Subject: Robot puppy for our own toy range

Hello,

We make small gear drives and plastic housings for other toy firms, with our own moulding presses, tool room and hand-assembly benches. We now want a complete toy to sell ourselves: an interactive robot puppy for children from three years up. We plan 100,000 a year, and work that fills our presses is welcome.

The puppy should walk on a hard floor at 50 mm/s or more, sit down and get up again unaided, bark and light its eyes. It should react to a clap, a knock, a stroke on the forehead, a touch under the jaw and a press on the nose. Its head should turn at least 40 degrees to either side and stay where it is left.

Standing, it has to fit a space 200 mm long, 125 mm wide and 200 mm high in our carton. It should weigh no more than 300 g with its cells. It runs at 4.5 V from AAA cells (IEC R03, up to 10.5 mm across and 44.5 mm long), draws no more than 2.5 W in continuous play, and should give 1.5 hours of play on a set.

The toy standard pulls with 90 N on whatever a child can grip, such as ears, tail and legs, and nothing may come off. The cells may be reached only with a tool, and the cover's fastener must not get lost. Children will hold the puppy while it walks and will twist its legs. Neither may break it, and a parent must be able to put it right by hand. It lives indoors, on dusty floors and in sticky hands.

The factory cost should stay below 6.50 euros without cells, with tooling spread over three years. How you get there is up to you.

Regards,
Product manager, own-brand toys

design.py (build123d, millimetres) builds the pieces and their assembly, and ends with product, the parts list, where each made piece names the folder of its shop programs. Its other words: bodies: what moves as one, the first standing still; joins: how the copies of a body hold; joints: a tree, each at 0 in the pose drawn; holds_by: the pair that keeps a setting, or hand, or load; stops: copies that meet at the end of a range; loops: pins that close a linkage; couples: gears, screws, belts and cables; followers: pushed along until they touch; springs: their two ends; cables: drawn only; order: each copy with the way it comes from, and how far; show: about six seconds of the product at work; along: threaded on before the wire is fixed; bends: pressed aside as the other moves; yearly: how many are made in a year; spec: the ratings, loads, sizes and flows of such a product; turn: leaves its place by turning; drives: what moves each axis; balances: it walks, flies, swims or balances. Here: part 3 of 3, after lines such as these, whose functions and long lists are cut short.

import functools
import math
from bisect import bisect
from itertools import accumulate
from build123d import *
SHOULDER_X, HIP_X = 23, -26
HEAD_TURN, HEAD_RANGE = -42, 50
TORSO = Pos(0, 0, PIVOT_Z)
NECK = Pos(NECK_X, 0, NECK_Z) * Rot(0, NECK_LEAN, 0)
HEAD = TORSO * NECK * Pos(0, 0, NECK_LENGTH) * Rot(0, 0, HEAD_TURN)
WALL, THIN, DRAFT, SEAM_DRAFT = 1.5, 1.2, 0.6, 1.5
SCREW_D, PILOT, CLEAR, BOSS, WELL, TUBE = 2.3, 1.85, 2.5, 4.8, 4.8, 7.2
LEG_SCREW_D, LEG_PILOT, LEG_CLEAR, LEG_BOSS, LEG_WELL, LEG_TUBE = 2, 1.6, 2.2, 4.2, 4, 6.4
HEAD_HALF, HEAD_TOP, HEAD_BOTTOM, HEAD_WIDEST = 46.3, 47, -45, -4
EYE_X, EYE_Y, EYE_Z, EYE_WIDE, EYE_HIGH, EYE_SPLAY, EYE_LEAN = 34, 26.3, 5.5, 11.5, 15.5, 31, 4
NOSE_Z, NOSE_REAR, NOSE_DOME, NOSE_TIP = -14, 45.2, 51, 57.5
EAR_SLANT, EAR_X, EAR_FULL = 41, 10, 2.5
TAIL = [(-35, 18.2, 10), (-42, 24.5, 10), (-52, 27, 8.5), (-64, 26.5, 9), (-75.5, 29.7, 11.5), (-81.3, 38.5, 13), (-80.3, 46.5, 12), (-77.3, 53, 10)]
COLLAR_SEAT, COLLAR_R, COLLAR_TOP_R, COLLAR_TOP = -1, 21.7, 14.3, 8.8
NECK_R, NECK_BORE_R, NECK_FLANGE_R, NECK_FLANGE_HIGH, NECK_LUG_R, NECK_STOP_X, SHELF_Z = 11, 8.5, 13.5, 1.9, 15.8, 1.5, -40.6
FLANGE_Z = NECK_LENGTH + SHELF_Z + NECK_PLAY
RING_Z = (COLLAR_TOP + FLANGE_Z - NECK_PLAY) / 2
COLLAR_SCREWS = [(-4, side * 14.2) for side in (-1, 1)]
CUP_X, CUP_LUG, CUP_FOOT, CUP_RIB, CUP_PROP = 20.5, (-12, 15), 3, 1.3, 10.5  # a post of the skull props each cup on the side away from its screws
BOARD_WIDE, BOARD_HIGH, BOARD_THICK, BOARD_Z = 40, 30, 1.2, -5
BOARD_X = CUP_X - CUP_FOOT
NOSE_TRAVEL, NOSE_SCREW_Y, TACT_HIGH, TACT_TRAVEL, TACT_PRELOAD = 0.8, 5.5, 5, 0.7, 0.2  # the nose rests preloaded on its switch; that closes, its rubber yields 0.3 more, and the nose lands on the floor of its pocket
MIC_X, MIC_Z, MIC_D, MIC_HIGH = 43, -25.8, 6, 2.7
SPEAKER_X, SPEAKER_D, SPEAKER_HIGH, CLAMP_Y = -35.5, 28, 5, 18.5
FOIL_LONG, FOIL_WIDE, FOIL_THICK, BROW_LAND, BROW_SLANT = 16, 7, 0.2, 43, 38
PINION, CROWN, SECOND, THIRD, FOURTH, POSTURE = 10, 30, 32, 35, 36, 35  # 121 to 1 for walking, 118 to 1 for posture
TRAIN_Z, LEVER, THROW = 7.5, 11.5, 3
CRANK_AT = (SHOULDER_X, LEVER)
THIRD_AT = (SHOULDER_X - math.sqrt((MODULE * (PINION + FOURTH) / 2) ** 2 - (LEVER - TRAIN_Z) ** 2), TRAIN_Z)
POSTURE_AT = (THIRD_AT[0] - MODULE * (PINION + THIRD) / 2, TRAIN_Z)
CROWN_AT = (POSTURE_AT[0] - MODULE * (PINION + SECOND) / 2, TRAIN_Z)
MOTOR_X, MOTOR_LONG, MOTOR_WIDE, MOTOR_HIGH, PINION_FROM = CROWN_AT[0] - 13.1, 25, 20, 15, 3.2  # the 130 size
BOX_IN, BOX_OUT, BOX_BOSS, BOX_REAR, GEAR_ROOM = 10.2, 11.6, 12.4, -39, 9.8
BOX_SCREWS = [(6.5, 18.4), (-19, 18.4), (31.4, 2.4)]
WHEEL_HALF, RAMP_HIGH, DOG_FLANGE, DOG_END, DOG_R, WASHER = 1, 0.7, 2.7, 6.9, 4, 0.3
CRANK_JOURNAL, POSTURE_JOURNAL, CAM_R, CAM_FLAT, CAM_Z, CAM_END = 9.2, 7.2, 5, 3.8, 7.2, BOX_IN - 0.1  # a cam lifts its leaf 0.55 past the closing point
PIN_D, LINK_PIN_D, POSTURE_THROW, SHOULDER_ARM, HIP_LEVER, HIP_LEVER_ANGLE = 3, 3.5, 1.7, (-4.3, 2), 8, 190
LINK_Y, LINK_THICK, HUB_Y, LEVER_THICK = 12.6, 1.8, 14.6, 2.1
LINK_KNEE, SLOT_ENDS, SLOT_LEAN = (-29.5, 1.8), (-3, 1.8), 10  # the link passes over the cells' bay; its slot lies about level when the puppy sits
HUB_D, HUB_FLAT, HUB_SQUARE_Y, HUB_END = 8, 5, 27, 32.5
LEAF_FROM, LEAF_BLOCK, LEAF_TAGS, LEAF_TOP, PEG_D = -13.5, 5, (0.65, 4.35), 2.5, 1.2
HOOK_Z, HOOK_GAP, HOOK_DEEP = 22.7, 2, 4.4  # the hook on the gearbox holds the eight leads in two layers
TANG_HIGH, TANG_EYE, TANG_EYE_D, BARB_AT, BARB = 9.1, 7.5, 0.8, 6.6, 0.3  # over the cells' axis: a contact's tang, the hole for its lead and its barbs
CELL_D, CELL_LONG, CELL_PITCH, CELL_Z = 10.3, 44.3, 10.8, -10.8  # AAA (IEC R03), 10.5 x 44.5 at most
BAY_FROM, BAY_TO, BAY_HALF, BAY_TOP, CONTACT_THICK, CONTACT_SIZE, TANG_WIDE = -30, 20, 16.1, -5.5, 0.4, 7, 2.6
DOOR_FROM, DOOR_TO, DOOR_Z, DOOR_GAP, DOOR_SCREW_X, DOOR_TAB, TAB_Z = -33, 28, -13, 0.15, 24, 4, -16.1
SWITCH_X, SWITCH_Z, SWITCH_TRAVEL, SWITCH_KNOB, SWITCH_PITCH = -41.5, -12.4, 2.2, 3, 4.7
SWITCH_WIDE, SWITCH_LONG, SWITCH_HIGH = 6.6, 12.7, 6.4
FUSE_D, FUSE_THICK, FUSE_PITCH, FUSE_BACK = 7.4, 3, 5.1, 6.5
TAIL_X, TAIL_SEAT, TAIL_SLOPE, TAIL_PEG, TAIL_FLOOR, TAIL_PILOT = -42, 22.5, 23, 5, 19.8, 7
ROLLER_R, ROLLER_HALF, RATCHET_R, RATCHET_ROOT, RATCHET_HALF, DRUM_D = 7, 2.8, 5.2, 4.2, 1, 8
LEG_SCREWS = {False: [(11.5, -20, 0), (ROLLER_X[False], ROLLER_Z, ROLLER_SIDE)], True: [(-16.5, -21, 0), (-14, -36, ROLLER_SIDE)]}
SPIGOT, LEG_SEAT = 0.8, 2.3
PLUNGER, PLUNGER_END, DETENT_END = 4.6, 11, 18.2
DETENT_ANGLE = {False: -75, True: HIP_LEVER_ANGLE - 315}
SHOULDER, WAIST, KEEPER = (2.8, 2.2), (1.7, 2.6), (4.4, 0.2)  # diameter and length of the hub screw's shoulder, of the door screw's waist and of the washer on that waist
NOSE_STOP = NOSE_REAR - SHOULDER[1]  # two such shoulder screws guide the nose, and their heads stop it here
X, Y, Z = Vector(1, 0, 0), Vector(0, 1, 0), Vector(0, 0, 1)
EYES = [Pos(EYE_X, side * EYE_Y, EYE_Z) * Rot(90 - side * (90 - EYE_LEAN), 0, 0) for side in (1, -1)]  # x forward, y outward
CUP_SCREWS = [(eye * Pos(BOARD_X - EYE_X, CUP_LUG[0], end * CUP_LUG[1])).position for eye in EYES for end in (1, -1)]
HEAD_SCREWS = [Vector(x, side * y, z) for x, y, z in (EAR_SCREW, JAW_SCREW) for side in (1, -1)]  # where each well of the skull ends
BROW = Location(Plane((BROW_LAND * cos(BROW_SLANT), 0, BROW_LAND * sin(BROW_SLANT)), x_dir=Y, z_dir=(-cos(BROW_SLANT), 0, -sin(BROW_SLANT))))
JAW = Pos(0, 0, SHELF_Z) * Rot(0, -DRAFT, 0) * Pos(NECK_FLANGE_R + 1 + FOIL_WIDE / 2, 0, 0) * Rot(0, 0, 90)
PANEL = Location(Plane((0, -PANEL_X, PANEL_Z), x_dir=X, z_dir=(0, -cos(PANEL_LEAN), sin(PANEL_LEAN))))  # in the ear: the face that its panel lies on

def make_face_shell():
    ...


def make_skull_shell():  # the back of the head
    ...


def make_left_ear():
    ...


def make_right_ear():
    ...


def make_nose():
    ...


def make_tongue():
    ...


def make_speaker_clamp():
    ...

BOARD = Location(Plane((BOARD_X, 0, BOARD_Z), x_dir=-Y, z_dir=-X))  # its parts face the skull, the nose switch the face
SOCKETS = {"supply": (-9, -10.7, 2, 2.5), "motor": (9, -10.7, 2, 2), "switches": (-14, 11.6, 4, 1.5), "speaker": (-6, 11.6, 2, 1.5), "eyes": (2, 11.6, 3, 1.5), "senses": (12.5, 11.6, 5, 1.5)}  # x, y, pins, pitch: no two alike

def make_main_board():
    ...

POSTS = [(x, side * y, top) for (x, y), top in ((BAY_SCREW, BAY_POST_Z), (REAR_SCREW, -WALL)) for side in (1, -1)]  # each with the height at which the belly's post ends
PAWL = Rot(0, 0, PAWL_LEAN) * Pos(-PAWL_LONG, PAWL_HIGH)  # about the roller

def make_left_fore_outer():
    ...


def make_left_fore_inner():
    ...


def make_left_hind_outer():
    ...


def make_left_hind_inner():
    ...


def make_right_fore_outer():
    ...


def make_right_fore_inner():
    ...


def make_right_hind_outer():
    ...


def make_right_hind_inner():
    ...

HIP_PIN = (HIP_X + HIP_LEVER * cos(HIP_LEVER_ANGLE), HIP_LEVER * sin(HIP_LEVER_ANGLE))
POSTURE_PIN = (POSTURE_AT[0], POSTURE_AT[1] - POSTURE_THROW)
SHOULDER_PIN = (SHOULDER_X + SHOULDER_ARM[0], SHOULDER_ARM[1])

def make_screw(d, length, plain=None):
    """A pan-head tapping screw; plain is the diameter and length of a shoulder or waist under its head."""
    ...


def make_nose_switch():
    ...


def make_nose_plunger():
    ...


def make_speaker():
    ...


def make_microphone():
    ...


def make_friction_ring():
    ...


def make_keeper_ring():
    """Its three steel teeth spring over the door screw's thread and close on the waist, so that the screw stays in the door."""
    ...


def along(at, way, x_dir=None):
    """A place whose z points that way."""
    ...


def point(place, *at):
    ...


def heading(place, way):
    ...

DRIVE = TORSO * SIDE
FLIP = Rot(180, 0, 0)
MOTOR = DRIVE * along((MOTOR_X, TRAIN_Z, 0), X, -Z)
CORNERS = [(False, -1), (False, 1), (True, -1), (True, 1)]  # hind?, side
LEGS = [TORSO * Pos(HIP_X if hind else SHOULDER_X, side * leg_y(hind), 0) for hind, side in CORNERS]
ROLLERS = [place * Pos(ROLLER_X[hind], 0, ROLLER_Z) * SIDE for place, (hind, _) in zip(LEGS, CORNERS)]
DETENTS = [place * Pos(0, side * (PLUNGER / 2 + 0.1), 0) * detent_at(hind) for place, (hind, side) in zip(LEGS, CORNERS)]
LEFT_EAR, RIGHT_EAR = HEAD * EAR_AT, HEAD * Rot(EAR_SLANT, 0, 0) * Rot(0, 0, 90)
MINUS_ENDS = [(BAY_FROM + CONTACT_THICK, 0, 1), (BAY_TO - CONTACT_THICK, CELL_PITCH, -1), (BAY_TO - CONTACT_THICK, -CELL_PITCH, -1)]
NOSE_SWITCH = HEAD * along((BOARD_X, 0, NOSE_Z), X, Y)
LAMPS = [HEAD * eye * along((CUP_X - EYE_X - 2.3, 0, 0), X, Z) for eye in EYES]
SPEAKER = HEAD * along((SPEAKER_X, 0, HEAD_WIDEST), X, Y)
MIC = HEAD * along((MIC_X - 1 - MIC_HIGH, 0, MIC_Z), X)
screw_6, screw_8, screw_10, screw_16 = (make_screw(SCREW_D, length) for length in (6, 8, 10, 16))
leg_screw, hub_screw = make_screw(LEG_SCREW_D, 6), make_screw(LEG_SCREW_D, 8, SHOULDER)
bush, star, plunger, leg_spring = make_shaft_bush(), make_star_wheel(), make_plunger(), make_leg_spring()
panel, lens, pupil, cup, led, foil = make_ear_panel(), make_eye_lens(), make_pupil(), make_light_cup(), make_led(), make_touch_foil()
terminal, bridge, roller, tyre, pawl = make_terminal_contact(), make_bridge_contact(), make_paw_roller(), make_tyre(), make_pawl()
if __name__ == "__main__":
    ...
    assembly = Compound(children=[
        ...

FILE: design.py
        LEGS[0] * make_right_fore_outer(),  # Right fore outer-1
        LEGS[0] * make_right_fore_inner(),  # Right fore inner-1
        LEGS[1] * make_left_fore_outer(),  # Left fore outer-1
        LEGS[1] * make_left_fore_inner(),  # Left fore inner-1
        LEGS[2] * make_right_hind_outer(),  # Right hind outer-1
        LEGS[2] * make_right_hind_inner(),  # Right hind inner-1
        LEGS[3] * make_left_hind_outer(),  # Left hind outer-1
        LEGS[3] * make_left_hind_inner(),  # Left hind inner-1
        *[DRIVE * Pos(HIP_X if hind else SHOULDER_X, 0) * Rot(0, 0, DETENT_ANGLE[hind]) * (FLIP if side > 0 else Pos()) * star for hind, side in CORNERS],  # Star wheel
        *[place * plunger for place in DETENTS],  # Plunger
        *[place * along((PLUNGER_END, 0, 0), X) * leg_spring for place in DETENTS],  # Leg spring
        *[place * roller for place in ROLLERS],  # Paw roller
        *[place * end * Pos(0, 0, RATCHET_HALF) * tyre for place in ROLLERS for end in (Pos(), FLIP)],  # Tyre
        *[place * PAWL * pawl for place in ROLLERS],  # Pawl
        HEAD * make_face_shell(),  # Face shell-1
        HEAD * make_skull_shell(),  # Skull shell-1
        LEFT_EAR * make_left_ear(),  # Left ear-1
        RIGHT_EAR * make_right_ear(),  # Right ear-1
        *[place * panel for place in (LEFT_EAR * PANEL, RIGHT_EAR * PANEL * Pos(0, 0, -THIN) * Rot(0, 180, 0))],  # Ear panel
        *[HEAD * eye * lens for eye in EYES],  # Eye lens
        *[HEAD * eye * pupil for eye in EYES],  # Pupil
        *[HEAD * eye * cup for eye in EYES],  # Light cup
        *[place * led for place in LAMPS],  # LED
        HEAD * make_nose(),  # Nose-1
        HEAD * make_tongue(),  # Tongue-1
        MIC * make_microphone(),  # Microphone-1
        *[HEAD * place * foil for place in (BROW, JAW)],  # Touch foil
        HEAD * BOARD * make_main_board(),  # Main board-1
        NOSE_SWITCH * make_nose_switch(),  # Nose switch-1
        NOSE_SWITCH * Pos(0, 0, -TACT_PRELOAD) * make_nose_plunger(),  # Nose plunger-1
        SPEAKER * make_speaker(),  # Speaker-1
        SPEAKER * Pos(0, 0, SPEAKER_HIGH + 1) * make_speaker_clamp(),  # Speaker clamp-1
        TORSO * NECK * Pos(0, 0, RING_Z) * make_friction_ring(),  # Friction ring-1
        *[SPEAKER * Pos(side * CLAMP_Y, 0, SPEAKER_HIGH + 1 + WALL) * screw_6 for side in (-1, 1)],  # Screw 6
        TORSO * along((TAIL_X, 0, TAIL_FLOOR - WALL), -Z) * screw_8,  # Screw 8-1
        *[TORSO * NECK * along((*at, COLLAR_SEAT - WALL), -Z) * screw_8 for at in COLLAR_SCREWS],  # Screw 8
        TORSO * along((DOOR_SCREW_X, 0, DOOR_Z - WALL), -Z) * make_screw(SCREW_D, 8, WAIST),  # Door screw-1
        TORSO * Pos(DOOR_SCREW_X, 0, DOOR_Z + 0.05) * make_keeper_ring(),  # Keeper ring-1
        *[TORSO * along((x, y, top - WALL), -Z) * screw_10 for x, y, top in POSTS],  # Screw 10
        *[HEAD * along(p - X * WALL, -X) * screw_10 for p in HEAD_SCREWS],  # Screw 10
        *[HEAD * along(p - X * BOARD_THICK * (p.Z < 0), -X) * screw_10 for p in CUP_SCREWS],  # Screw 10
        *[DRIVE * Pos(*at, BOX_OUT) * screw_16 for at in BOX_SCREWS],  # Screw 16
        *[place * along((x, -side * (meet + LEG_SEAT), z), -Y * side) * leg_screw for place, (hind, side) in zip(LEGS, CORNERS) for x, z, meet in LEG_SCREWS[hind]],  # Leg screw
        *[TORSO * along((HIP_X if hind else SHOULDER_X, side * (HUB_END + SHOULDER[1]), 0), Y * side) * hub_screw for hind, side in CORNERS],  # Hub screw
        *[HEAD * along((NOSE_STOP, side * NOSE_SCREW_Y, NOSE_Z), -X) * hub_screw for side in (1, -1)],  # Hub screw
    ])


# ---------------------------------------------------------------- wiring
def wire(colour, torso, head):
    """A 0.9 mm lead through points of the torso and then of the head."""
    stops = [(body, (place * Pos(*p)).position) for body, place, points in (("torso", TORSO, torso), ("head", HEAD, head)) for p in points]
    legs = [(b[1] - a[1]).normalized() for a, b in zip(stops, stops[1:])]
    ways = [(a + b).normalized() for a, b in zip(legs[:1] + legs, legs + legs[-1:])]
    return {"d": 0.9, "finish": f"{colour} plastic", "through": [[body, [round(v, 2) for v in at], [round(v, 3) for v in way]] for (body, at), way in zip(stops, ways)]}


def plug(name, number, side=-1):
    """The last bend of a lead, from below (-1) or above (1), into that pin of a socket."""
    x, y, pins, pitch = SOCKETS[name]
    across, high, face = pitch * ((pins + 1) / 2 - number) - x, y + BOARD_Z, BOARD_X - BOARD_THICK
    return [(face - 13.5, across, high + side * 6), (face - 11.7, across, high + side * 1.8), (face - 7.5, across, high), (face - 0.2, across, high)]


def up_the_neck(colour, start, lane, layer, name, number, way=1):
    """A lead from the torso to the board: it runs forward (1) or backward (-1) under the gearbox's hook, keeps its lane in the neck, and twists above it."""
    y, z = 0.7 + lane, HOOK_Z + 0.52 + 0.96 * layer
    hook = [(SHOULDER_X + way * x, y, z + up) for x, up in ((-2, 0), (1.6, 0), (5 - layer, 2.4))]
    x = 5.6 - layer if way > 0 else -2.5
    neck = [point(NECK, x, y, COLLAR_TOP + 1), point(NECK, x * 0.8, y - 2, FLANGE_Z + 2.5)]
    return wire(colour, start + hook + neck, [point(Rot(0, 0, -HEAD_TURN / 2), x * 0.6, y - 2, SHELF_Z + 12), *plug(name, number)])


def over_gearbox(lane, layer=0):
    return [(x, 0.7 + lane, z + 0.96 * layer) for x, z in ((-28, 19.4), (-19, 21.7), (-3, 21.2), (6.5, 21.7), (15, 22.6))]


def from_motor(side):
    rear = MOTOR_X - MOTOR_LONG
    return [(rear - 1.6, side * 7, TRAIN_Z + 1.2), (rear - 1.7, side * 7, 12.4), (rear + 0.1, side * 7, 15.7), (rear + 6, side * 7, 17.2), (rear + 12, side * 6, 17.6)]


def from_leaf(at, end, high):
    x, y = at[0] + LEAF_FROM + LEAF_TAGS[end], BOX_IN - 1.4
    return [(x, y, at[1] + CAM_FLAT + LEAF_TOP + 1.45), (x, y, high)]


def from_eye(k, end):
    side, (x, y, z) = 1 - 2 * k, point(EYES[k], CUP_X - EYE_X - 6.5, 0, 1.2 * (1 - 2 * end))
    return [(x, y, z), (x - 5, y - side, z + 1), (x - 10, y - side * 7, z + 8 + end), (x - 11.5, y - side * 16 - 2.5, z + 14 + 5 * end)]


def foil_eye(place):
    return [point(place, FOIL_LONG / 2 - 2, 1.2, FOIL_THICK + high) for high in (0.1, 5)]


TANG_Z, SWITCH_PINS = CELL_Z + TANG_EYE, SWITCH_Z + SWITCH_HIGH + 2.5

CABLES = [
    wire("red", [(BAY_FROM + 0.3, CELL_PITCH - FUSE_PITCH - 0.4, TANG_Z), (BAY_FROM - 0.7, 2.4, TANG_Z), (BAY_FROM - 4, 0.3, TANG_Z), (SWITCH_X + 0.65, 0, SWITCH_PINS)], []),
    up_the_neck("red", [(SWITCH_X - 0.65, -SWITCH_PITCH, SWITCH_PINS), (-47.5, -4, -3.4), (-51, -3.2, -0.5), (-51.6, -3, 5), (-51, -3.5, 11), (-48.8, -4.8, 15), (-43, -5.8, 16.8), (-35, -5, 17.6), *over_gearbox(0)], 0, 0, "supply", 1),
    up_the_neck("black", [(BAY_TO + 0.1, -CELL_PITCH, TANG_Z), (29, -CELL_PITCH, TANG_Z), (34, -CELL_PITCH, -1), (35.4, -10.5, 6), (35, -10, 13), (33.4, -7.5, 18.5), (29.5, -2, 23)], 0, 1, "supply", 2, -1),
    up_the_neck("red", from_motor(-1) + over_gearbox(1), 1, 0, "motor", 2),
    up_the_neck("blue", from_motor(1) + over_gearbox(1, 1), 1, 1, "motor", 1),
    up_the_neck("yellow", [*from_leaf(CRANK_AT, 0, 20.6), (12.4, 6, 23.6), (16.5, 3.2, 24.2)], 2, 1, "switches", 1),
    up_the_neck("yellow", [*from_leaf(CRANK_AT, 1, 21.2), (15.5, 6.6, 23.9)], 3, 1, "switches", 2),
    up_the_neck("yellow", [*from_leaf(POSTURE_AT, 0, 18), (-9.6, 6, 21), *over_gearbox(2)[2:]], 2, 0, "switches", 3),
    up_the_neck("yellow", [*from_leaf(POSTURE_AT, 1, 17.6), (-6.4, 6.6, 20.2), *over_gearbox(3)[2:]], 3, 0, "switches", 4),
    *(wire("white", [], [(SPEAKER_X + 2.9, y, HEAD_WIDEST + 9.5), (-26, y, 9), (-14, y + 2, 20), (-2, y / 2 + 6, 19.5), *plug("speaker", n, 1)]) for n, y in ((1, 2), (2, -2))),
    *(wire(("green", "black")[end], [], from_eye(k, end) + plug("eyes", 2 if end else 3 - 2 * k, 1)) for k in (0, 1) for end in (0, 1)),
    wire("orange", [], [*foil_eye(BROW), (20, -2, 21), (7, -9, 19.5), *plug("senses", 1, 1)]),
    wire("orange", [], [*foil_eye(JAW), (13, -2, -29), (4, -12, -22), *plug("senses", 2)]),
    *(wire("grey", [], [(MIC_X - 1.1 - MIC_HIGH, y, MIC_Z), (30, y - 1, MIC_Z), (14, y - 11, MIC_Z), (4, y - 15, -19), *plug("senses", n)]) for n, y in ((4, 1), (5, -1))),
]
WHITE, TEAL, IVORY = "#f6f6f6 plastic", "#22b5cc plastic", "#ece6d2 plastic"
POM = "acetal (POM)"
MADE = [
    ("ABS", WHITE, ["Belly shell", "Back shell", "Battery door", "Face shell", "Skull shell", "Ear panel", "Light cup", "Speaker clamp"]),
    ("ABS", TEAL, ["Collar", "Left ear", "Right ear", "Nose", "Tongue", *(f"{side} {end} {half}" for side in ("Right", "Left") for end in ("fore", "hind") for half in ("outer", "inner"))]),
    ("ABS", "#1b1b1f plastic", ["Pupil"]),
    ("ABS", "grey plastic", ["Left gearbox half", "Right gearbox half"]),
    ("PC", "#2f8fe6 plastic", ["Eye lens"]),
    (POM, IVORY, ["Motor pinion", "Second wheel", "Dog pinion", "Right crank", "Left crank", "Posture crank", "Right shoulder hub", "Left shoulder hub", "Hip hub", "Paw roller", "Shaft bush", "Star wheel"]),
    ("PA6", IVORY, ["Crown wheel", "Third wheel", "Posture wheel", "Crank wheel", "Pawl", "Plunger"]),
    ("PA6-GF30", IVORY, ["Side link", "Left side link"]),
    ("PP", TEAL, ["Tail core"]),
    ("TPE", TEAL, ["Tyre", "Tail"]),
    ("cold-heading steel C10C", "steel", ["Gear shaft", "Posture shaft", "Crank shaft"]),
    ("spring steel", "steel", ["Dog spring", "Clutch spring", "Leg spring"]),
    ("spring steel", "nickel", ["Cell spring", "Terminal contact", "Bridge contact"]),
    ("copper", "copper", ["Touch foil"]),
    ("FR4", "green", ["Main board"]),
]
MOTOR_NAME, LEAF_NAME = "brushed DC motor 130, 4.5 V 1.2 W, 9000 rpm at 1 mN m, with knurled shaft and 100 nF suppressor", "leaf switch 12 V 0.1 A, normally open"
SLIDE_NAME, TACT_NAME = "slide switch SS12D10, 125 V 2 A", "silicone tact switch 8 x 8 x 5, 12 V 50 mA, 0.6 N, 0.7 mm travel"
BOUGHT = {
    "Motor can": {"bought": MOTOR_NAME, "finish": "zinc steel", "material": "steel", "grams": 16},
    "Motor shaft": {"bought": MOTOR_NAME, "finish": "steel", "material": "steel", "grams": 1},
    "Leaf switch": {"bought": LEAF_NAME, "finish": "black plastic", "material": "PA6", "grams": 0.15},
    "Switch leaf": {"bought": LEAF_NAME, "finish": "phosphor bronze", "material": "phosphor bronze", "grams": 0.03, "flexible": True},
    "Power switch": {"bought": SLIDE_NAME, "finish": "nickel", "material": "steel", "grams": 1.1},
    "Power slider": {"bought": SLIDE_NAME, "finish": "black plastic", "material": "PA6", "grams": 0.2},
    "Fuse": {"bought": "radial resettable fuse, 30 V, holds 0.75 A and trips at 1.5 A", "finish": "yellow plastic", "material": "copper", "grams": 0.25},
    "Nose switch": {"bought": TACT_NAME, "finish": "black plastic", "material": "PA6", "grams": 0.3},
    "Nose plunger": {"bought": TACT_NAME, "finish": "grey rubber", "material": "silicone", "grams": 0.05},
    "Speaker": {"bought": "speaker 28 mm, 8 ohm 0.5 W", "finish": "zinc steel", "material": "steel", "grams": 6},
    "Microphone": {"bought": "electret microphone 6 x 2.7, 4.5 V 0.5 mA", "finish": "aluminium", "material": "aluminium", "grams": 0.2},
    "LED": {"bought": "LED 3"}, "Cell": {"bought": "CELL AAA", "grams": 11.5}, "Thrust washer": {"bought": "ISO7089 M2"}, "Friction ring": {"bought": "ORING 19.5x1.5"}, "Drag ring": {"bought": "ORING 7x1"}, "Brake ring": {"bought": "ORING 9x1"},
    **{f"Screw {length}": {"bought": f"TAPPING 2.3x{length}"} for length in (6, 8, 10, 16)},
    "Leg screw": {"bought": "TAPPING 2x6"},
    **{name: {"bought": kind, "finish": "zinc steel", "material": "steel", "grams": 0.3, "threads": [{"male": True, "d": d, "pitch": -0.8, "from": [0, 0, -plain[1]], "to": [0, 0, -8]}]}
       for name, kind, d, plain in (("Hub screw", "pan-head tapping shoulder screw 2 x 8, shoulder 2.8 x 2.2", LEG_SCREW_D, SHOULDER), ("Door screw", "captive pan-head tapping screw 2.3 x 8, waist 1.7 x 2.6", SCREW_D, WAIST))},
    "Keeper ring": {"bought": "toothed retaining washer for 2.3 mm captive screws, 4.4 x 0.2, holds 80 N", "finish": "blackened steel", "material": "spring steel", "grams": 0.02, "flexible": True},
}


def copies(name, *numbers):
    return [f"{name}-{n}" for n in numbers]


def put(names, way=None, travel=30, **more):
    return {"put": [names] if isinstance(names, str) else names, **({"from": list(way), "travel": travel} if way else {}), **more}


def group(name, *steps):
    return {"group": name, "steps": list(steps)}


def hinge(name, moves, at, on="torso", **more):
    return {"name": name, "type": "hinge", "on": on, "moves": moves, "at": at, "axis": RIGHT, **more}


RIGHT, LEFT, UP, DOWN = [0, -1, 0], [0, 1, 0], [0, 0, 1], [0, 0, -1]
AHEAD, BEHIND, NECK_UP, NECK_DOWN = heading(HEAD, X), heading(HEAD, -X), heading(HEAD, Z), heading(HEAD, -Z)
LEG_NAMES = ["Right fore", "Left fore", "Right hind", "Left hind"]
LEG_JOINTS = ["right shoulder", "left shoulder", "right hip", "left hip"]
HUBS = ["Right shoulder hub-1", "Left shoulder hub-1", "Hip hub-1", "Hip hub-2"]
LINKS = ["Side link-1", "Left side link-1"]
SIDES, DOGS = [("right", 1), ("left", -1)], [("walk", 1), ("posture", -1)]
LINK_MIDDLE = LINK_Y + LINK_THICK / 2


def linkage_steps(k):
    """With the gearbox in the belly, one side's link goes on its pin, the hip hub is hooked on and swung down, and the shoulder hub slides in; the half bearings carry them. Pins, slots and journals are greased."""
    out = 2 * k - 1
    return [
        put(LINKS[k], path=[[0, out * 2.3, 0], [-2, 0, 0], [0, 0, 30]]),
        put(HUBS[k + 2], turn={"at": point(DRIVE, *HIP_PIN, 0), "axis": RIGHT, "angle": 35}, path=[[6, 0, 6], [0, 0, 30]]),
        put(HUBS[k], path=[[0, out * 2.3, 0], [0, 0, 30]]),
    ]


def leg_steps(k):
    name, n, outward, inward = LEG_NAMES[k], k + 1, (RIGHT, LEFT)[k % 2], (LEFT, RIGHT)[k % 2]
    return [
        group(f"roller {n}", put(f"Paw roller-{n}"), put(f"Tyre-{2 * n - 1}", RIGHT, 6), put(f"Tyre-{2 * n}", LEFT, 6)),
        group(f"leg {n}", put(f"{name} outer-1"), put(f"Leg spring-{n}", inward, 10), put(f"Plunger-{n}", inward, 10), put(f"Star wheel-{n}", inward, 10), put(f"@roller {n}", inward, 15), put(f"Pawl-{n}", inward, 10),
              put(f"{name} inner-1", inward, 15), put(copies("Leg screw", 2 * n - 1, 2 * n), inward, 25)),
        put(f"@leg {n}", outward, 20), put(f"Hub screw-{n}", outward, 20),
    ]


product = {
    "name": "Interactive robot puppy",
    "yearly": 100000,
    "pieces": {**{name: {"folder": name.lower().replace(" ", "_"), "material": material, "finish": finish} for material, finish, names in MADE for name in names}, **BOUGHT},
    "bodies": {
        "torso": ["Belly shell-1"],
        "head": ["Face shell-1", "Skull shell-1", "Left ear-1", "Right ear-1", "Tongue-1", "Microphone-1", "Main board-1", "Nose switch-1", "Speaker-1", "Speaker clamp-1", *copies("Screw 6", 1, 2), *copies("Screw 10", *range(5, 13)),
                 *(c for name in ("Ear panel", "Eye lens", "Pupil", "Light cup", "LED", "Touch foil") for c in copies(name, 1, 2))],
        "nose": ["Nose-1", "Nose plunger-1", *copies("Hub screw", 5, 6)],
        "slider": ["Power slider-1"],
        "rotor": ["Motor shaft-1", "Motor pinion-1"],
        "crown": ["Crown wheel-1", "Gear shaft-1"],
        "second": ["Second wheel-1"],
        "third": ["Third wheel-1", "Gear shaft-2"],
        "walk washer": ["Thrust washer-1"],
        "posture washer": ["Thrust washer-2"],
        "walk dog": ["Dog pinion-1"],
        "posture dog": ["Dog pinion-2"],
        "crank": ["Crank shaft-1", "Crank wheel-1", "Clutch spring-1", "Right crank-1", "Left crank-1"],  # the wheel slips on the crank when overloaded; one body
        "posture": ["Posture shaft-1", "Posture wheel-1", "Posture crank-1"],
        "right link": [LINKS[0]],
        "left link": [LINKS[1]],
        # A forced leg clicks out of its notch and turns on its hub until it is turned back; one body
        **{f"{name.lower()} leg": [HUBS[n - 1], f"{name} outer-1", f"{name} inner-1", *(f"{part}-{n}" for part in ("Star wheel", "Plunger", "Leg spring", "Hub screw")), *copies("Leg screw", 2 * n - 1, 2 * n)]
           for n, name in enumerate(LEG_NAMES, 1)},
        **{f"{name.lower()} roller": [f"Paw roller-{n}", *copies("Tyre", 2 * n - 1, 2 * n)] for n, name in enumerate(LEG_NAMES, 1)},
        **{f"{name.lower()} pawl": [f"Pawl-{n}"] for n, name in enumerate(LEG_NAMES, 1)},
    },
    "joins": [
        ["Motor pinion-1", "Motor shaft-1", "press"], ["Crown wheel-1", "Gear shaft-1", "press"], ["Third wheel-1", "Gear shaft-2", "press"],
        ["Posture wheel-1", "Posture shaft-1", "press"], ["Posture crank-1", "Posture shaft-1", "press"], ["Right crank-1", "Crank shaft-1", "press"], ["Left crank-1", "Crank shaft-1", "press"],
        ["Power switch-1", "Belly shell-1", "glue"], ["Fuse-1", "Terminal contact-1", "solder"], ["Tail-1", "Tail core-1", "overmould"], ["Back shell-1", "Belly shell-1", "press"],
        *([f"Shaft bush-{n}", f"{side} gearbox half-1", "press"] for n, side in enumerate(("Left", "Left", "Right", "Right"), 1)),
        ["Cell spring-1", "Bridge contact-1", "solder"], ["Cell spring-2", "Bridge contact-2", "solder"], ["Cell spring-3", "Terminal contact-2", "solder"],
        ["Ear panel-1", "Left ear-1", "glue"], ["Ear panel-2", "Right ear-1", "glue"], ["Tongue-1", "Face shell-1", "glue"], ["Microphone-1", "Tongue-1", "glue"], ["Nose switch-1", "Main board-1", "solder"],
        *(join for n in (1, 2) for join in ([f"Leaf switch-{n}", "Left gearbox half-1", "glue"], [f"Terminal contact-{n}", "Belly shell-1", "press"], [f"Bridge contact-{n}", "Belly shell-1", "press"],
                                            [f"Pupil-{n}", f"Eye lens-{n}", "glue"], [f"LED-{n}", f"Light cup-{n}", "glue"], [f"Touch foil-{n}", "Face shell-1", "glue"])),
        *([f"Tyre-{n}", f"Paw roller-{(n + 1) // 2}", "press"] for n in range(1, 9)),
    ],
    "joints": [
        hinge("walk", "crank", point(DRIVE, *CRANK_AT, 0), holds_by=["Brake ring-1", "Right crank-1"]),
        hinge("posture", "posture", point(DRIVE, *POSTURE_AT, 0), holds_by=["Drag ring-1", "Posture wheel-1"], after={"walk": 360}),  # the controller first runs the walking crank home
        *(hinge(joint, f"{name.lower()} leg", point(TORSO, HIP_X if hind else SHOULDER_X, side * 20, 0)) for joint, name, (hind, side) in zip(LEG_JOINTS, LEG_NAMES, CORNERS)),
        *(hinge(f"{name} link", f"{name} link", point(DRIVE, *SHOULDER_PIN, side * LINK_MIDDLE), f"{name} fore leg") for name, side in SIDES),
        {"name": "motor", "type": "hinge", "on": "torso", "moves": "rotor", "at": point(MOTOR, 0, 0, 0), "axis": [1, 0, 0]},
        hinge("crown", "crown", point(DRIVE, *CROWN_AT, 0)),
        hinge("second", "second", point(DRIVE, *POSTURE_AT, 0)),
        hinge("third", "third", point(DRIVE, *THIRD_AT, 0)),
        *({"name": f"{name} dog lift", "type": "slide", "on": "torso", "moves": f"{name} washer", "at": point(DRIVE, *THIRD_AT, side * DOG_END), "axis": [0, -side, 0], "range": [0, RAMP_HIGH + 0.1]} for name, side in DOGS),
        *(hinge(f"{name} dog", f"{name} dog", point(DRIVE, *THIRD_AT, side * DOG_R), f"{name} washer") for name, side in DOGS),
        {"name": "neck", "type": "hinge", "on": "torso", "moves": "head", "at": point(TORSO * NECK, 0, 0, RING_Z), "axis": NECK_UP, "range": [-HEAD_RANGE - HEAD_TURN, HEAD_RANGE - HEAD_TURN], "holds_by": ["Friction ring-1", "Face shell-1"]},
        {"name": "nose", "type": "slide", "on": "head", "moves": "nose", "at": point(HEAD, NOSE_STOP, 0, NOSE_Z), "axis": BEHIND, "range": [0, NOSE_TRAVEL], "holds_by": ["Nose plunger-1", "Nose switch-1"]},
        {"name": "power", "type": "slide", "on": "torso", "moves": "slider", "at": point(TORSO, SWITCH_X, 0, SWITCH_Z + 1), "axis": LEFT, "range": [0, SWITCH_TRAVEL], "holds_by": ["Power slider-1", "Power switch-1"]},
        *(hinge(f"{name.lower()} roller", f"{name.lower()} roller", point(place, 0, 0, 0), f"{name.lower()} leg") for name, place in zip(LEG_NAMES, ROLLERS)),
        *(hinge(f"{name.lower()} pawl", f"{name.lower()} pawl", point(place * PAWL, 0, 0, 0), f"{name.lower()} leg", range=[-3, 12]) for name, place in zip(LEG_NAMES, ROLLERS)),
    ],
    "stops": [
        *({"joint": "neck", "at": end * HEAD_RANGE - HEAD_TURN, "between": ["Face shell-1", "Collar-1"]} for end in (-1, 1)),
        {"joint": "nose", "at": 0, "between": ["Hub screw-5", "Face shell-1"]}, {"joint": "nose", "at": NOSE_TRAVEL, "between": ["Nose-1", "Face shell-1"]},
        *({"joint": "power", "at": at, "between": ["Power slider-1", "Power switch-1"]} for at in (0, SWITCH_TRAVEL)),
    ],
    "loops": [loop for name, side in SIDES for loop in (
        {"between": [f"{name} fore leg", "crank"], "type": "slot", "at": point(DRIVE, SHOULDER_X, LEVER + THROW, side * (HUB_Y + 1)), "axis": RIGHT, "along": UP},
        {"between": [f"{name} link", "posture"], "type": "slot", "at": point(DRIVE, *POSTURE_PIN, side * LINK_MIDDLE), "axis": RIGHT, "along": heading(DRIVE * Rot(0, 0, SLOT_LEAN), X)},
        {"between": [f"{name} hind leg", f"{name} link"], "type": "slot", "at": point(DRIVE, *HIP_PIN, side * (HUB_Y + 1)), "axis": RIGHT, "along": heading(DRIVE * Rot(0, 0, HIP_LEVER_ANGLE), X)})],
    "couples": [
        {"follows": "walk dog", "drive": "walk", "ratio": -FOURTH / PINION, "between": ["Dog pinion-1", "Crank wheel-1"]},
        {"follows": "posture dog", "drive": "posture", "ratio": -POSTURE / PINION, "between": ["Dog pinion-2", "Posture wheel-1"]},
        {"follows": "third", "drive": "posture dog", "ratio": 1, "between": ["Third wheel-1", "Dog pinion-2"]},
        {"follows": "third", "drive": "walk dog", "ratio": 1, "between": ["Third wheel-1", "Dog pinion-1"]},
        {"follows": "second", "drive": "third", "ratio": -THIRD / PINION, "between": ["Second wheel-1", "Third wheel-1"]},
        {"follows": "crown", "drive": "second", "ratio": -SECOND / PINION, "between": ["Crown wheel-1", "Second wheel-1"]},
        {"follows": "motor", "drive": "crown", "ratio": -CROWN / PINION, "between": ["Motor pinion-1", "Crown wheel-1"]},
    ],
    "followers": [
        *({"joint": f"{name} dog lift", "between": [f"Dog pinion-{n}", "Third wheel-1"], "toward": -1} for n, (name, _) in enumerate(DOGS, 1)),
        *({"joint": f"{name.lower()} pawl", "between": [f"Pawl-{n}", f"Paw roller-{n}"], "toward": -1} for n, name in enumerate(LEG_NAMES, 1)),
    ],
    "springs": [{"copy": f"Dog spring-{n}", "from": ["torso", point(DRIVE, *THIRD_AT, side * BOX_IN)], "to": [f"{name} washer", point(DRIVE, *THIRD_AT, side * (DOG_END + WASHER))]} for n, (name, side) in enumerate(DOGS, 1)],
    "bends": [["Switch leaf-1", "Left crank-1"], ["Switch leaf-2", "Posture wheel-1"]],
    # One motor, 1 mN m through about 120 to 1 at 60%. Forward it walks at 74 rpm: the fore legs swing together and the hind legs against them, so the puppy stretches and gathers on its one-way rollers; the clutch slips at 0.105 N m.
    "drives": [{"joint": "walk", "by": ["Motor can-1", "Motor shaft-1"], "rated": 0.07, "peak": 0.105, "speed": 440}],
    "balances": True,
    # Supply: one rail, 4.5 V from three AAA cells, 0.5 A walking and 1.2 A stalled. The fuse sits on the plus terminal, ahead of every lead, carries 0.75 A and trips on a short; then come the 2 A slide switch, which stops everything, J1 and the MOSFET Q2, which blocks reversed cells.
    # Motor: the bridge U3 (1.8 A, with dead time and a heat cut-out), red and blue leads to J2. Home and posture switches: inputs of the controller U1, yellow leads to J3; it stops a motor that reaches neither in 3 s.
    # Speaker: the voice chip U2, which holds 170 s of sound, white leads to J4. Eye LEDs: an output of U1, 6 mA each, to J5. Microphone (stage Q1, on a filtered rail) and the two touch foils: inputs of U1, to J6. The nose switch sits on the board.
    "cables": CABLES,
    "order": [
        put("Belly shell-1"),
        *(step for n, plate in enumerate(("Bridge contact-1", "Bridge contact-2", "Terminal contact-2"), 1) for step in (group(f"contact {n}", put(plate), put(f"Cell spring-{n}", [MINUS_ENDS[n - 1][2], 0, 0], 8)), put(f"@contact {n}", DOWN, 20))),
        put("Terminal contact-1", DOWN, 20), put(["Power switch-1", "Power slider-1"], UP), put("Fuse-1", path=[[-1, 0, 0], [0, 0, 20]]),
        group("motor", put(["Motor can-1", "Motor shaft-1"]), put("Motor pinion-1", [1, 0, 0], 12)),
        group("crown", put("Crown wheel-1"), put("Gear shaft-1", LEFT, 25)),
        group("third", put("Third wheel-1"), put("Gear shaft-2", LEFT, 20)),
        group("posture", put("Posture wheel-1"), put("Posture shaft-1", RIGHT, 10)),
        group("crank", put("Left crank-1"), put("Crank shaft-1", RIGHT, 10)),
        group("lid", put("Right gearbox half-1"), put(copies("Shaft bush", 3, 4), LEFT)),
        group("drive",
              put("Left gearbox half-1"), put(copies("Shaft bush", 1, 2), RIGHT), put("Drag ring-1", RIGHT), put(["Leaf switch-1", "Switch leaf-1"], RIGHT), put(["Leaf switch-2", "Switch leaf-2"], RIGHT), put("Dog spring-2", RIGHT), put("Thrust washer-2", RIGHT),
              put("@posture", RIGHT), put("@crank", RIGHT), put("Dog pinion-2", RIGHT), put("@third", RIGHT), put("@crown", RIGHT), put("@motor", RIGHT), put("Dog pinion-1", RIGHT),
              put("Clutch spring-1", RIGHT), put("Crank wheel-1", RIGHT), put("Right crank-1", RIGHT), put("Brake ring-1", RIGHT), put("Thrust washer-1", RIGHT),
              put("Second wheel-1", RIGHT), put("Posture crank-1", RIGHT), put("Dog spring-1", RIGHT), put("@lid", RIGHT), put(copies("Screw 16", 1, 2, 3), RIGHT)),
        put("@drive", UP),
        *(step for k in (0, 1) for step in linkage_steps(k)),
        group("tail", put("Tail core-1"), put("Tail-1", in_place="poured")),  # in its mould
        group("back", put("Back shell-1"), put("Collar-1", NECK_UP, 15), put(copies("Screw 8", 2, 3), NECK_DOWN), put("@tail", UP, 15), put("Screw 8-1", DOWN)),
        put("@back", UP, 35), put(copies("Screw 10", 1, 2, 3, 4), DOWN),
        put("Friction ring-1", NECK_UP, 10),
        *(group(f"eye {n}", put(f"Eye lens-{n}"), put(f"Pupil-{n}", AHEAD, 8)) for n in (1, 2)),
        *(group(f"lamp {n}", put(f"Light cup-{n}"), put(f"LED-{n}", BEHIND, 10)) for n in (1, 2)),
        group("ear 1", put("Left ear-1"), put("Ear panel-1", heading(LEFT_EAR * PANEL, -Y))),
        group("ear 2", put("Right ear-1"), put("Ear panel-2", heading(RIGHT_EAR * PANEL, -Y))),
        group("tongue", put("Tongue-1"), put("Microphone-1", BEHIND, 8)),
        group("board", put("Main board-1"), put(["Nose switch-1", "Nose plunger-1"], AHEAD, 8)),
        group("face",
              put("Face shell-1"), put("Touch foil-1", heading(HEAD * BROW, Z), 10), put("Touch foil-2", NECK_UP, 10), put(["@eye 1", "@eye 2"], BEHIND, 50), put(["@lamp 1", "@lamp 2"], BEHIND, 50), put("@tongue", BEHIND, 55), put("Nose-1", AHEAD, 40),
              put(copies("Hub screw", 5, 6), BEHIND, 55), put("@board", BEHIND), put(copies("Screw 10", 9, 10, 11, 12), BEHIND), put("@ear 1", heading(LEFT_EAR, Z), 20), put("@ear 2", heading(RIGHT_EAR, Z), 20)),
        group("skull", put("Skull shell-1"), put("Speaker-1", AHEAD, 40), put("Speaker clamp-1", AHEAD, 40), put(copies("Screw 6", 1, 2), AHEAD, 40)),
        put("@face", AHEAD), put("@skull", BEHIND), put(copies("Screw 10", 5, 6, 7, 8), BEHIND, 45),
        *(step for k in range(4) for step in leg_steps(k)),
        put(copies("Cell", 1, 2, 3), DOWN, 18), put("Keeper ring-1", DOWN, 10),
        {"put": ["Battery door-1"], "turn": {"at": point(TORSO, DOOR_FROM - 1, 0, TAB_Z), "axis": LEFT, "angle": 12}, "path": [[3, 0, -0.6], [0, 0, -8]]},
        put("Door screw-1", DOWN, 12),
    ],
    "show": [
        {"move": {"nose": NOSE_TRAVEL}, "seconds": 0.3}, {"move": {"nose": 0}, "light": True, "seconds": 0.3},
        {"move": {"neck": -HEAD_TURN}, "seconds": 0.8},
        {"move": {"walk": 1080, "posture": 0}, "seconds": 2.5, "steady": True},
        {"move": {"walk": 1080, "posture": -180}, "seconds": 1}, {"move": {"walk": 1080, "posture": -360}, "seconds": 1},
        {"move": {"neck": 0}, "seconds": 0.6},
    ],
    "spec": {
        "grams": 270, "volts": 4.5, "watts": 2.5, "run_hours": 1.5,
        "loads": [  # the toy standard's pull
            {"on": "Left ear-1", "newtons": 90, "way": heading(LEFT_EAR, Z), "at": point(LEFT_EAR, 4, -EAR_X, 68)},
            {"on": "Tail-1", "newtons": 90, "way": [-0.78, 0, 0.63], "at": point(TORSO, TAIL[-2][0], -3, TAIL[-2][1])},
            {"on": "Right fore outer-1", "newtons": 90, "way": RIGHT, "at": point(LEGS[0], 0, -8, 0)},
        ],
    },
}
